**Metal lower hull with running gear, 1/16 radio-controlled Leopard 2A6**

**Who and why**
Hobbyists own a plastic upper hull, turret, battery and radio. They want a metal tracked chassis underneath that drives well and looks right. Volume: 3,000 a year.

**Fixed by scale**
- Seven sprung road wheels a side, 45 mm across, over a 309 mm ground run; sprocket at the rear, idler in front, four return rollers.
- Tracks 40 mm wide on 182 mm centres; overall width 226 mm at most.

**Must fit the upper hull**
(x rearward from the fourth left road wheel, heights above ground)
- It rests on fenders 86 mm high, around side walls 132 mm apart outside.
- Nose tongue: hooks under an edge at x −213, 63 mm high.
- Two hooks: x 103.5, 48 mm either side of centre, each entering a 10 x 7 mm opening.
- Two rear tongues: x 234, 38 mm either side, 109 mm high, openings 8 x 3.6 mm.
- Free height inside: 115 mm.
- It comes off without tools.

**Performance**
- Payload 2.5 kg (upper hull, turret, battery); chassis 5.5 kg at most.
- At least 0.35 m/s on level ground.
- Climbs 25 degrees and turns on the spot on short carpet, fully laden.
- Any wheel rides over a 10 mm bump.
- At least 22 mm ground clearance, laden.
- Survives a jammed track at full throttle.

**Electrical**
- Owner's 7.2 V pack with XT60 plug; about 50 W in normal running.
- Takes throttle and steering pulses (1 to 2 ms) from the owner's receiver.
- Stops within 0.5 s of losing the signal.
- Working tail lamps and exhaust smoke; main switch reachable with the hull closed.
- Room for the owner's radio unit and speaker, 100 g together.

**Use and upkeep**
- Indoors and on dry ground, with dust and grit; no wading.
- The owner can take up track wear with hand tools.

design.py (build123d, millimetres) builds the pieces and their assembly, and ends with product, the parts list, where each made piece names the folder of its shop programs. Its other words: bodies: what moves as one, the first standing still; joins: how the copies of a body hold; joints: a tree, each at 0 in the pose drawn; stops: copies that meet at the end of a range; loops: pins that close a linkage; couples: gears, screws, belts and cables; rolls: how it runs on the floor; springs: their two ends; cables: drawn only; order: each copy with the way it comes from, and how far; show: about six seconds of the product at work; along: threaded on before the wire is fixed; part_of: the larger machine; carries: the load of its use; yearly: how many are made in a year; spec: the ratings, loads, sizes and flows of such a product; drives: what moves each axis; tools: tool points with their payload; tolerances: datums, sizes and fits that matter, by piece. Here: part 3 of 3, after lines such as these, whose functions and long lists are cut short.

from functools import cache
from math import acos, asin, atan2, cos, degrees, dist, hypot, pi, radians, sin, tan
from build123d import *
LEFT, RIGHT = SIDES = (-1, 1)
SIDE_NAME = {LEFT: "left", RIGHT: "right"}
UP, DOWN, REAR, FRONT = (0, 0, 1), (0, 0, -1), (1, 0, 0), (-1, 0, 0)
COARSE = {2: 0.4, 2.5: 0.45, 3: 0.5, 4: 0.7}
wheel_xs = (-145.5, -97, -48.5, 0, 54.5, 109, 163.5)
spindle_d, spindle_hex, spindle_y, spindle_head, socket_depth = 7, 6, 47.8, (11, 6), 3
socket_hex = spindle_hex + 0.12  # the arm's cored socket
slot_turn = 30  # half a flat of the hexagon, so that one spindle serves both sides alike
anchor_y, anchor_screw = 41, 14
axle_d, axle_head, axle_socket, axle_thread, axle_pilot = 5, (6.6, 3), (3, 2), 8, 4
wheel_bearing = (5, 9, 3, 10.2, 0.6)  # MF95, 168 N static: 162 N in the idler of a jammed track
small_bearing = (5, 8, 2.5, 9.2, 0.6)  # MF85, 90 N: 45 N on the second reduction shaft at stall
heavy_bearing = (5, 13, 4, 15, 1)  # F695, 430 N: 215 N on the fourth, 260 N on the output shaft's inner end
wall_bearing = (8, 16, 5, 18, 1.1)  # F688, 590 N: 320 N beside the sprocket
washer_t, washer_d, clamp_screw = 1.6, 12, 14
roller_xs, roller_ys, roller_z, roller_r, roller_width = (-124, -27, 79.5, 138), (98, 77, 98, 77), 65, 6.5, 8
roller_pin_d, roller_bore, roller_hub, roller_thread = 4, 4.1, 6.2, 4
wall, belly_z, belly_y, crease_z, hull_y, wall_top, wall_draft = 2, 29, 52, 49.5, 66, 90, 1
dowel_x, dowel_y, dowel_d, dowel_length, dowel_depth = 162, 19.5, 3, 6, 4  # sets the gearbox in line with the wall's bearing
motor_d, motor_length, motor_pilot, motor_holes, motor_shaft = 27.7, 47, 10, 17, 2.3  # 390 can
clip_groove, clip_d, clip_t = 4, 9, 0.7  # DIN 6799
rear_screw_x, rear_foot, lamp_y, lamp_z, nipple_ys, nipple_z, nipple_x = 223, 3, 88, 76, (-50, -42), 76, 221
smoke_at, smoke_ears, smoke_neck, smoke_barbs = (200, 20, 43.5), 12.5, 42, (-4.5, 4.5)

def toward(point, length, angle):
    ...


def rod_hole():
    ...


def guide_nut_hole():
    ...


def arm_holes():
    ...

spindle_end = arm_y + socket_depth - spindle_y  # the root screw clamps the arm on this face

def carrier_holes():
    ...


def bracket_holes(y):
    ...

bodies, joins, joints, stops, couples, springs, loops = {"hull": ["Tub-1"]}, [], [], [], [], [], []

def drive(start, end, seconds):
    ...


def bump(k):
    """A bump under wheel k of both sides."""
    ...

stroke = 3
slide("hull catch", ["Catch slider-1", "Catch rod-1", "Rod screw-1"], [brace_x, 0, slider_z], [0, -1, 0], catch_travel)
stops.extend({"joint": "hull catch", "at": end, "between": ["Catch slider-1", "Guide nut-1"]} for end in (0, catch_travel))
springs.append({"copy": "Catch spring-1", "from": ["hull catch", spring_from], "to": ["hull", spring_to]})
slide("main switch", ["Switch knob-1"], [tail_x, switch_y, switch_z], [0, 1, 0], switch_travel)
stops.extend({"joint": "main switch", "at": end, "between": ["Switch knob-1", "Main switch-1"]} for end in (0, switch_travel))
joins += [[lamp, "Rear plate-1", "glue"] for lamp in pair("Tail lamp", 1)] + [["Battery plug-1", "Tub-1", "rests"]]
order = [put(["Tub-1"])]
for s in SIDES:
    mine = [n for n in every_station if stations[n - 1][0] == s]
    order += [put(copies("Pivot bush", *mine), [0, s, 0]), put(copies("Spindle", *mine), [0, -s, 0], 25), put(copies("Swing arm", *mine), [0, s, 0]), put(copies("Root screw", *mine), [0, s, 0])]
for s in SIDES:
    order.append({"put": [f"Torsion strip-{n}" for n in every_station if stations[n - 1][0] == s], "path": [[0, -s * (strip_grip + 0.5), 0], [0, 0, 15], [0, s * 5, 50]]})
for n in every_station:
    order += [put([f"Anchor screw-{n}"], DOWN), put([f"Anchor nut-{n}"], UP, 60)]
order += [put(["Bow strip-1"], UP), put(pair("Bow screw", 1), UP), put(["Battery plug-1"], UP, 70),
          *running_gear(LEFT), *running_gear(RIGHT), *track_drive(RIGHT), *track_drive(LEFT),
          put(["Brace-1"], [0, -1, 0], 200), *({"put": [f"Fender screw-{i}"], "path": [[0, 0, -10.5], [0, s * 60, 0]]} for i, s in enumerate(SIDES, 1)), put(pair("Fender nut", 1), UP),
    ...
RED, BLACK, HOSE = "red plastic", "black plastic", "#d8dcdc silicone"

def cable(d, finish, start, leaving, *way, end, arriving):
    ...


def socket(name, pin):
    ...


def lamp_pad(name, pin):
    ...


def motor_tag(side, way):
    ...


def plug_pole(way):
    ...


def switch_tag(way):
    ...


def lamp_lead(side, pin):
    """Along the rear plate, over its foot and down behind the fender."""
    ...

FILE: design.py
def hose(k, *way):
    """Its 3 mm bore is stretched 6 mm over a barb and a nipple; drawn between their tips"""
    return cable(5, HOSE, (smoke_at[0] + smoke_barbs[k], smoke_at[1] - 7, smoke_at[2] + 26.5), UP, *way, end=(nipple_x + 0.5, nipple_ys[k], nipple_z), arriving=REAR)


# Supply: the owner's 7.2 V pack on the XT60 battery plug (60 A), by a 2.5 mm2 pair to the driver board's XT60 socket and its 30 A blade fuse, which stands clear of the motors.
# The main switch is the stop: by a 0.25 mm2 pair it works two MOSFETs behind the fuse, which cut the pack from both drives and from all else.
# 7.2 V, 31 A peak: two VNH5019 bridges (30 A, with dead time, current sense and heat cut-out), each to one motor by an XT30 plug and a 1 mm2 pair (3 A running, 15 A stalled).
# A stalled motor is cut off by the controller after a second over 6 A, and failing that by its own 5 A self-resetting fuse within about 5 s, 40 K warmer.
# 7.2 V, 2 A, from a self-resetting fuse: the smoke unit (0.85 A, switched by the controller, 0.25 mm2 pair) and the lamp board (32 mA, 0.14 mm2 pairs, a resistor for each tail lamp).
# 5 V, 0.2 A, from a regulator: the controller and the owner's receiver, whose throttle and steering leads plug into the board.
# The controller mixes their 1 to 2 ms servo pulses into the two bridges' direction and PWM, and brakes both tracks when no pulse has come for 0.1 s.
# There are no brakes, encoders or sensors. Plugs are not drawn: each lead ends at its socket's pin
LEFTWARD, RIGHTWARD = (0, -1, 0), (0, 1, 0)
cables = [
    cable(3.5, BLACK, plug_pole(-1), RIGHTWARD, (94, 35, 46), (98, 31, 63), (112, 24.5, 74.5), (138, 22.6, 74.5), (158, 24, 81), end=socket("battery", 0), arriving=DOWN),
    cable(3.5, RED, plug_pole(1), RIGHTWARD, (101, 33, 46), (104, 27, 62), (116, 19.5, 73.5), (138, 18.6, 74), (158, 18.8, 80), end=socket("battery", 1), arriving=DOWN),
    cable(2, RED, motor_tag(LEFT, 1), RIGHTWARD, (146, 25, 99), (157, 29, 88), (160, 29, 72), end=socket(LEFT, 1), arriving=DOWN),
    cable(2, BLACK, motor_tag(LEFT, -1), RIGHTWARD, (143, 26, 80), (152, 29.5, 74), end=socket(LEFT, 0), arriving=DOWN),
    cable(2, RED, motor_tag(RIGHT, 1), LEFTWARD, (133, -26, 69.5), (145, -30.5, 74), (156, -30, 73), end=socket(RIGHT, 1), arriving=DOWN),
    cable(2, BLACK, motor_tag(RIGHT, -1), LEFTWARD, (132, -25, 50), (139, -28, 62), (148, -28, 70), end=socket(RIGHT, 0), arriving=DOWN),
    *(cable(1.3, colour, (193.5, smoke_at[1] + 4.5 + 2 * pin, smoke_at[2] + 20), UP, (187.5 + 1.8 * pin, 19 + pin, 72 + pin), (185.5 + 2 * pin, -2, 74), (181 + 2 * pin, -18, 69), end=socket("smoke", pin), arriving=DOWN) for pin, colour in enumerate((RED, BLACK))),
    *(cable(1.3, RED, socket("switch", pin), UP, (184 + pin, 2.5 * pin - 12, 65), (195, 4 * pin - 15, 70), (208, 6 * pin - 15, 72), end=switch_tag(2 * pin - 1), arriving=REAR) for pin in (0, 1)),
    *(cable(1, colour, socket("lamps", pin), UP, (184 + pin, 1.5 * pin - 15, 62), (193 - pin, 2 * pin - 6, 66), (208 - pin, 2 * pin + 4, 68), (217 - pin, 2 * pin + 18, 69.5), end=lamp_pad("feed", pin), arriving=REAR) for pin, colour in enumerate((RED, BLACK))),
    *(lamp_lead(s, pin) for s in SIDES for pin in (0, 1)),
    hose(0, (195, 5, 84), (193, -13, 88), (195, -35, 84), (206, -47, 78)),
    hose(1, (203.5, 6, 83.5), (199.5, -11, 88), (200.5, -29, 84), (209, -39, 78)),
]

ZINC, ALUMINIUM, GEAR_STEEL, CAST_FINISH = "zinc", "aluminium A380", "case-hardening steel 16MnCr5", "aluminium"


def made(folder, material, finish, **more):
    return {"folder": folder, "material": material, "finish": finish, **more}


def thread(male, d, start, end, x=0):
    return {"male": male, "d": d, "pitch": COARSE[d], "from": [x, 0, start], "to": [x, 0, end]}


def threads_of(holes):
    return [{"male": False, "d": h["tap"], "pitch": COARSE[h["tap"]], "from": h["at"], "to": tuple(Vector(h["at"]) + Vector(h["along"]) * h["tap_depth"])} for h in holes if "tap" in h]


def flats_held(flats, z, turn, place):
    """The six faces of a hexagon, each held to so much either way."""
    return {"features": [{"at": [*toward((0, 0), flats / 2, turn + 30 + 60 * k), z], "place": place} for k in range(6)]}


def flat_screw(length):
    return {"bought": f"ISO 7046 countersunk screw M3 x {length}", "material": "steel", "finish": "brass", "threads": [thread(True, 3, -1.5, -length)]}


def ball_bearing(name, grams):
    return {"bought": name, "material": "bearing steel 100Cr6", "finish": "steel", "grams": grams}


MF85, MF95, F695, F688 = (f"flanged ball bearing {kind}ZZ {bore} x {d} x {width}" for kind, (bore, d, width, _, _) in (("MF85", small_bearing), ("MF95", wheel_bearing), ("F695", heavy_bearing), ("F688", wall_bearing)))
MOTOR, SWITCH = "brushed DC motor RS-390 7.2 V 18000 rpm 14 W", "slide switch with detent 2 A 30 V"
M3_6 = {"bought": "ISO7045 M3x6"}

product = {
    "name": "1/16 Leopard 2A6 metal tracked chassis",
    "yearly": 3000,
    "part_of": "1/16 radio-controlled tank",  # its upper hull covers the gears
    "pieces": {
        "Tub": made("tub", ALUMINIUM, CAST_FINISH),
        "Rear plate": made("rear_plate", ALUMINIUM, CAST_FINISH),
        "Grille": made("grille", "ABS", "#8fb890 plastic"),
        "Hull eye": made("hull_eye", "steel DC01", "zinc steel"),
        "Mud flap": made("mud_flap", "rubber EPDM", "black rubber"),
        "Flap clamp": made("flap_clamp", "steel DC01", "zinc steel"),
        "Switch panel": made("switch_panel", "steel DC01", "zinc steel"),
        "Brace": made("brace", "steel DC01", "zinc steel"),
        "Catch slider": made("catch_slider", "steel DC01", "zinc steel"),
        "Catch rod": made("catch_rod", "brass C360", "brass", threads=threads_of(rod_hole())),
        "Guide nut": made("guide_nut", "brass C360", "brass", threads=threads_of(guide_nut_hole())),
        "Catch spring": made("catch_spring", "stainless steel 304", "stainless steel"),
        "Bow strip": made("bow_strip", "steel DC01", "zinc steel"),
        "Mounting plate": made("mounting_plate", "phenolic laminate", "#e3cb8e plastic"),
        "Driver board": made("driver_board", "FR4", "#1d5a3a plastic"),
        "Lamp board": made("lamp_board", "FR4", "#a87840 plastic"),
        "Spindle": made("spindle", "cold-heading steel C10C", "blackened steel"),
        "Swing arm": made("swing_arm", ZINC, "zinc", threads=threads_of(arm_holes())),
        "Torsion strip": made("torsion_strip", "stainless spring steel 301", "stainless steel", flexible=True),
        "Outer wheel disc": made("wheel_outer", ZINC, "zinc"),
        "Inner wheel disc": made("wheel_inner", ZINC, "zinc"),
        "Tyre": made("tyre", "rubber NR", "black rubber"),
        "Outer idler disc": made("idler_outer", ZINC, "zinc"),
        "Inner idler disc": made("idler_inner", ZINC, "zinc"),
        "Axle": made("axle", "bolt steel 23MnB4", "blackened steel", threads=[thread(True, 4, 0, -axle_thread)]),
        "Hub spacer": made("hub_spacer", "aluminium 6061-T6", "aluminium"),
        "Hub cap": made("hub_cap", ZINC, "zinc"),
        "Idler carrier": made("idler_carrier", ALUMINIUM, CAST_FINISH, threads=threads_of(carrier_holes())),
        "Long roller bracket": made("long_bracket", ALUMINIUM, CAST_FINISH, threads=threads_of(bracket_holes(max(roller_ys)))),
        "Short roller bracket": made("short_bracket", ALUMINIUM, CAST_FINISH, threads=threads_of(bracket_holes(min(roller_ys)))),
        "Return roller": made("return_roller", ZINC, "zinc"),
        "Roller pin": made("roller_pin", "cold-heading steel C10C", "nickel", threads=[thread(True, 3, 0, -roller_thread)]),
        "Left motor plate": made("left_plate", "steel DC01", "blackened steel"),
        "Right motor plate": made("right_plate", "steel DC01", "blackened steel"),
        "Outer plate": made("outer_plate", "steel DC01", "blackened steel"),
        "Post": made("post", "brass C360", "brass"),
        "Floor post": made("floor_post", "brass C360", "brass"),
        "Pinion shaft A": made("pinion_shaft_a", GEAR_STEEL, "blackened steel"),
        "Pinion shaft B": made("pinion_shaft_b", GEAR_STEEL, "blackened steel"),
        "Pinion shaft C": made("pinion_shaft_c", GEAR_STEEL, "blackened steel"),
        "Pinion shaft D": made("pinion_shaft_d", GEAR_STEEL, "blackened steel"),
        "Gear wheel": made("gear_wheel", GEAR_STEEL, "blackened steel"),
        "Output gear": made("output_gear", GEAR_STEEL, "blackened steel"),
        "Output shaft": made("output_shaft", "steel C45", "steel"),
        "Motor pinion": made("motor_pinion", "brass C360", "brass"),
        "Sprocket drum": made("sprocket_drum", ZINC, "zinc"),
        "Sprocket dish": made("sprocket_dish", ZINC, "zinc"),
        "Sprocket cap": made("sprocket_cap", ZINC, "zinc"),
        "Track link": made("track_link", ZINC, "#242726 paint"),
        "Track pin": made("track_pin", "stainless steel 304", "stainless steel"),
        "Motor": {"bought": MOTOR, "material": "steel", "finish": "steel", "grams": 92, "threads": [thread(False, 2.5, 0, -4.5, way * motor_holes / 2) for way in (-1, 1)]},
        "Motor rotor": {"bought": MOTOR, "material": "steel", "finish": "steel"},
        "Wheel bearing inner ring": ball_bearing(MF95, 0.3),
        "Wheel bearing outer ring": ball_bearing(MF95, 0.45),
        "Gear bearing inner ring": ball_bearing(MF85, 0.2),
        "Gear bearing outer ring": ball_bearing(MF85, 0.3),
        "Heavy bearing inner ring": ball_bearing(F695, 1),
        "Heavy bearing outer ring": ball_bearing(F695, 1.7),
        "Output bearing inner ring": ball_bearing(F688, 1.6),
        "Output bearing outer ring": ball_bearing(F688, 2.7),
        "Pivot bush": {"bought": "sintered bronze bush 7 x 9 x 18", "material": "sintered bronze", "finish": "bronze"},
        "Smoke unit": {"bought": "model smoke generator 7.2 V 6 W with fan and thermal fuse", "material": "PA6-GF30", "finish": "black plastic", "grams": 24},
        "Tail lamp": {"bought": "LED 3", "finish": "#c01818 plastic"},
        "Main switch": {"bought": SWITCH, "material": "PA6", "finish": "#b03a2a plastic", "grams": 3},
        "Switch knob": {"bought": SWITCH, "material": "PA6", "finish": "black plastic", "grams": 0.3},

        "Battery plug": {"bought": "XT60 battery plug 2-pole 60 A", "material": "PA6", "finish": "#e3b51e plastic", "grams": 4},
        "Root screw": {"bought": "ISO4762 M3x8", "finish": "blackened steel"},
        "Sprocket screw": {"bought": "ISO4762 M3x20"},
        "Set screw": {"bought": "ISO4026 M3x4"},
        "Anchor screw": flat_screw(anchor_screw),
        "Floor screw": flat_screw(10),
        "Guide screw": {"bought": "ISO7045 M2x6"},
        "Rear screw": {"bought": "ISO7380 M3x8", "finish": "zinc steel"},
        "Dowel": {"bought": f"ISO2338 {dowel_d}x{dowel_length}"},
        "Shaft clip": {"bought": f"DIN6799 {clip_groove}"},
        "Anchor nut": {"bought": "ISO10511 M3"},
        "Fender nut": {"bought": "ISO10511 M3"},
        "Fender screw": {"bought": "ISO4017 M3x10"},
        "Clamp screw": {"bought": f"ISO4017 M4x{clamp_screw}"},
        "Clamp nut": {"bought": "ISO10511 M4"},
        "Clamp washer": {"bought": "DIN 7349 heavy washer 4.3 x 12 x 1.6", "material": "steel", "finish": "zinc steel"},
        "Grille screw": {"bought": "PT thread-forming pan screw for plastics K30 x 8", "material": "steel", "finish": "zinc steel", "threads": [thread(True, 3, 0, -8) | {"pitch": -1.34}]},
        "Rod screw": {"bought": "ISO7045 M2x6"},
        "Flap screw": {"bought": "ISO7045 M2.5x5"},
        "Motor screw": {"bought": "ISO7045 M2.5x5"},
        **{f"{use} screw": M3_6 for use in ("Panel", "Plate", "Board", "Smoke", "Bow", "Bracket", "Post", "Foot")},
    },
    "bodies": bodies,
    # glue: retaining compound between the two discs of a wheel; silicone under caps and lamps, which prise off again.
    "joins": joins,
    "joints": joints,
    "stops": stops,
    "loops": loops,
    "couples": couples,
    "springs": springs,
    # 9 mNm running and 55 mNm stalled, through 90:1 at 70 %; the speed is that without load, 0.42 m/s
    "drives": [{"joint": f"{SIDE_NAME[s]} sprocket", "by": [f"Motor-{i}", f"Motor rotor-{i}"], "rated": 0.55, "peak": 3.4, "speed": 1200} for i, s in enumerate(SIDES, 1)],
    "tools": [{"on": "Tub-1", "at": [0, 0, wall_top], "payload_kg": 2.5}],  # upper hull, turret and battery
    "rolls": {"along": FRONT, "wheels": [[f"{SIDE_NAME[s]} wheel 4", f"Tyre-{2 * (k * len(wheel_xs) + 4) - 1}"] for k, s in enumerate(SIDES)]},
    "tolerances": {"Spindle": flats_held(spindle_hex, spindle_end - socket_depth / 2, slot_turn, 0.06), "Swing arm": flats_held(socket_hex, socket_depth / 2, 0, 0.04)},
    "cables": cables,
    "order": order,
    "show": [*drive((0, 0), (stroke, stroke), 1.2), *map(bump, range(len(wheel_xs) + 2)), *drive((stroke, stroke), (0, stroke), 0.9), *drive((0, stroke), (stroke, 0), 1), *drive((stroke, 0), (0, 0), 0.9)],
    "carries": [{"on": ["Tub-1"], "newtons": 25}],
    "spec": {"grams": 4300, "volts": 7.2, "watts": 50},
}
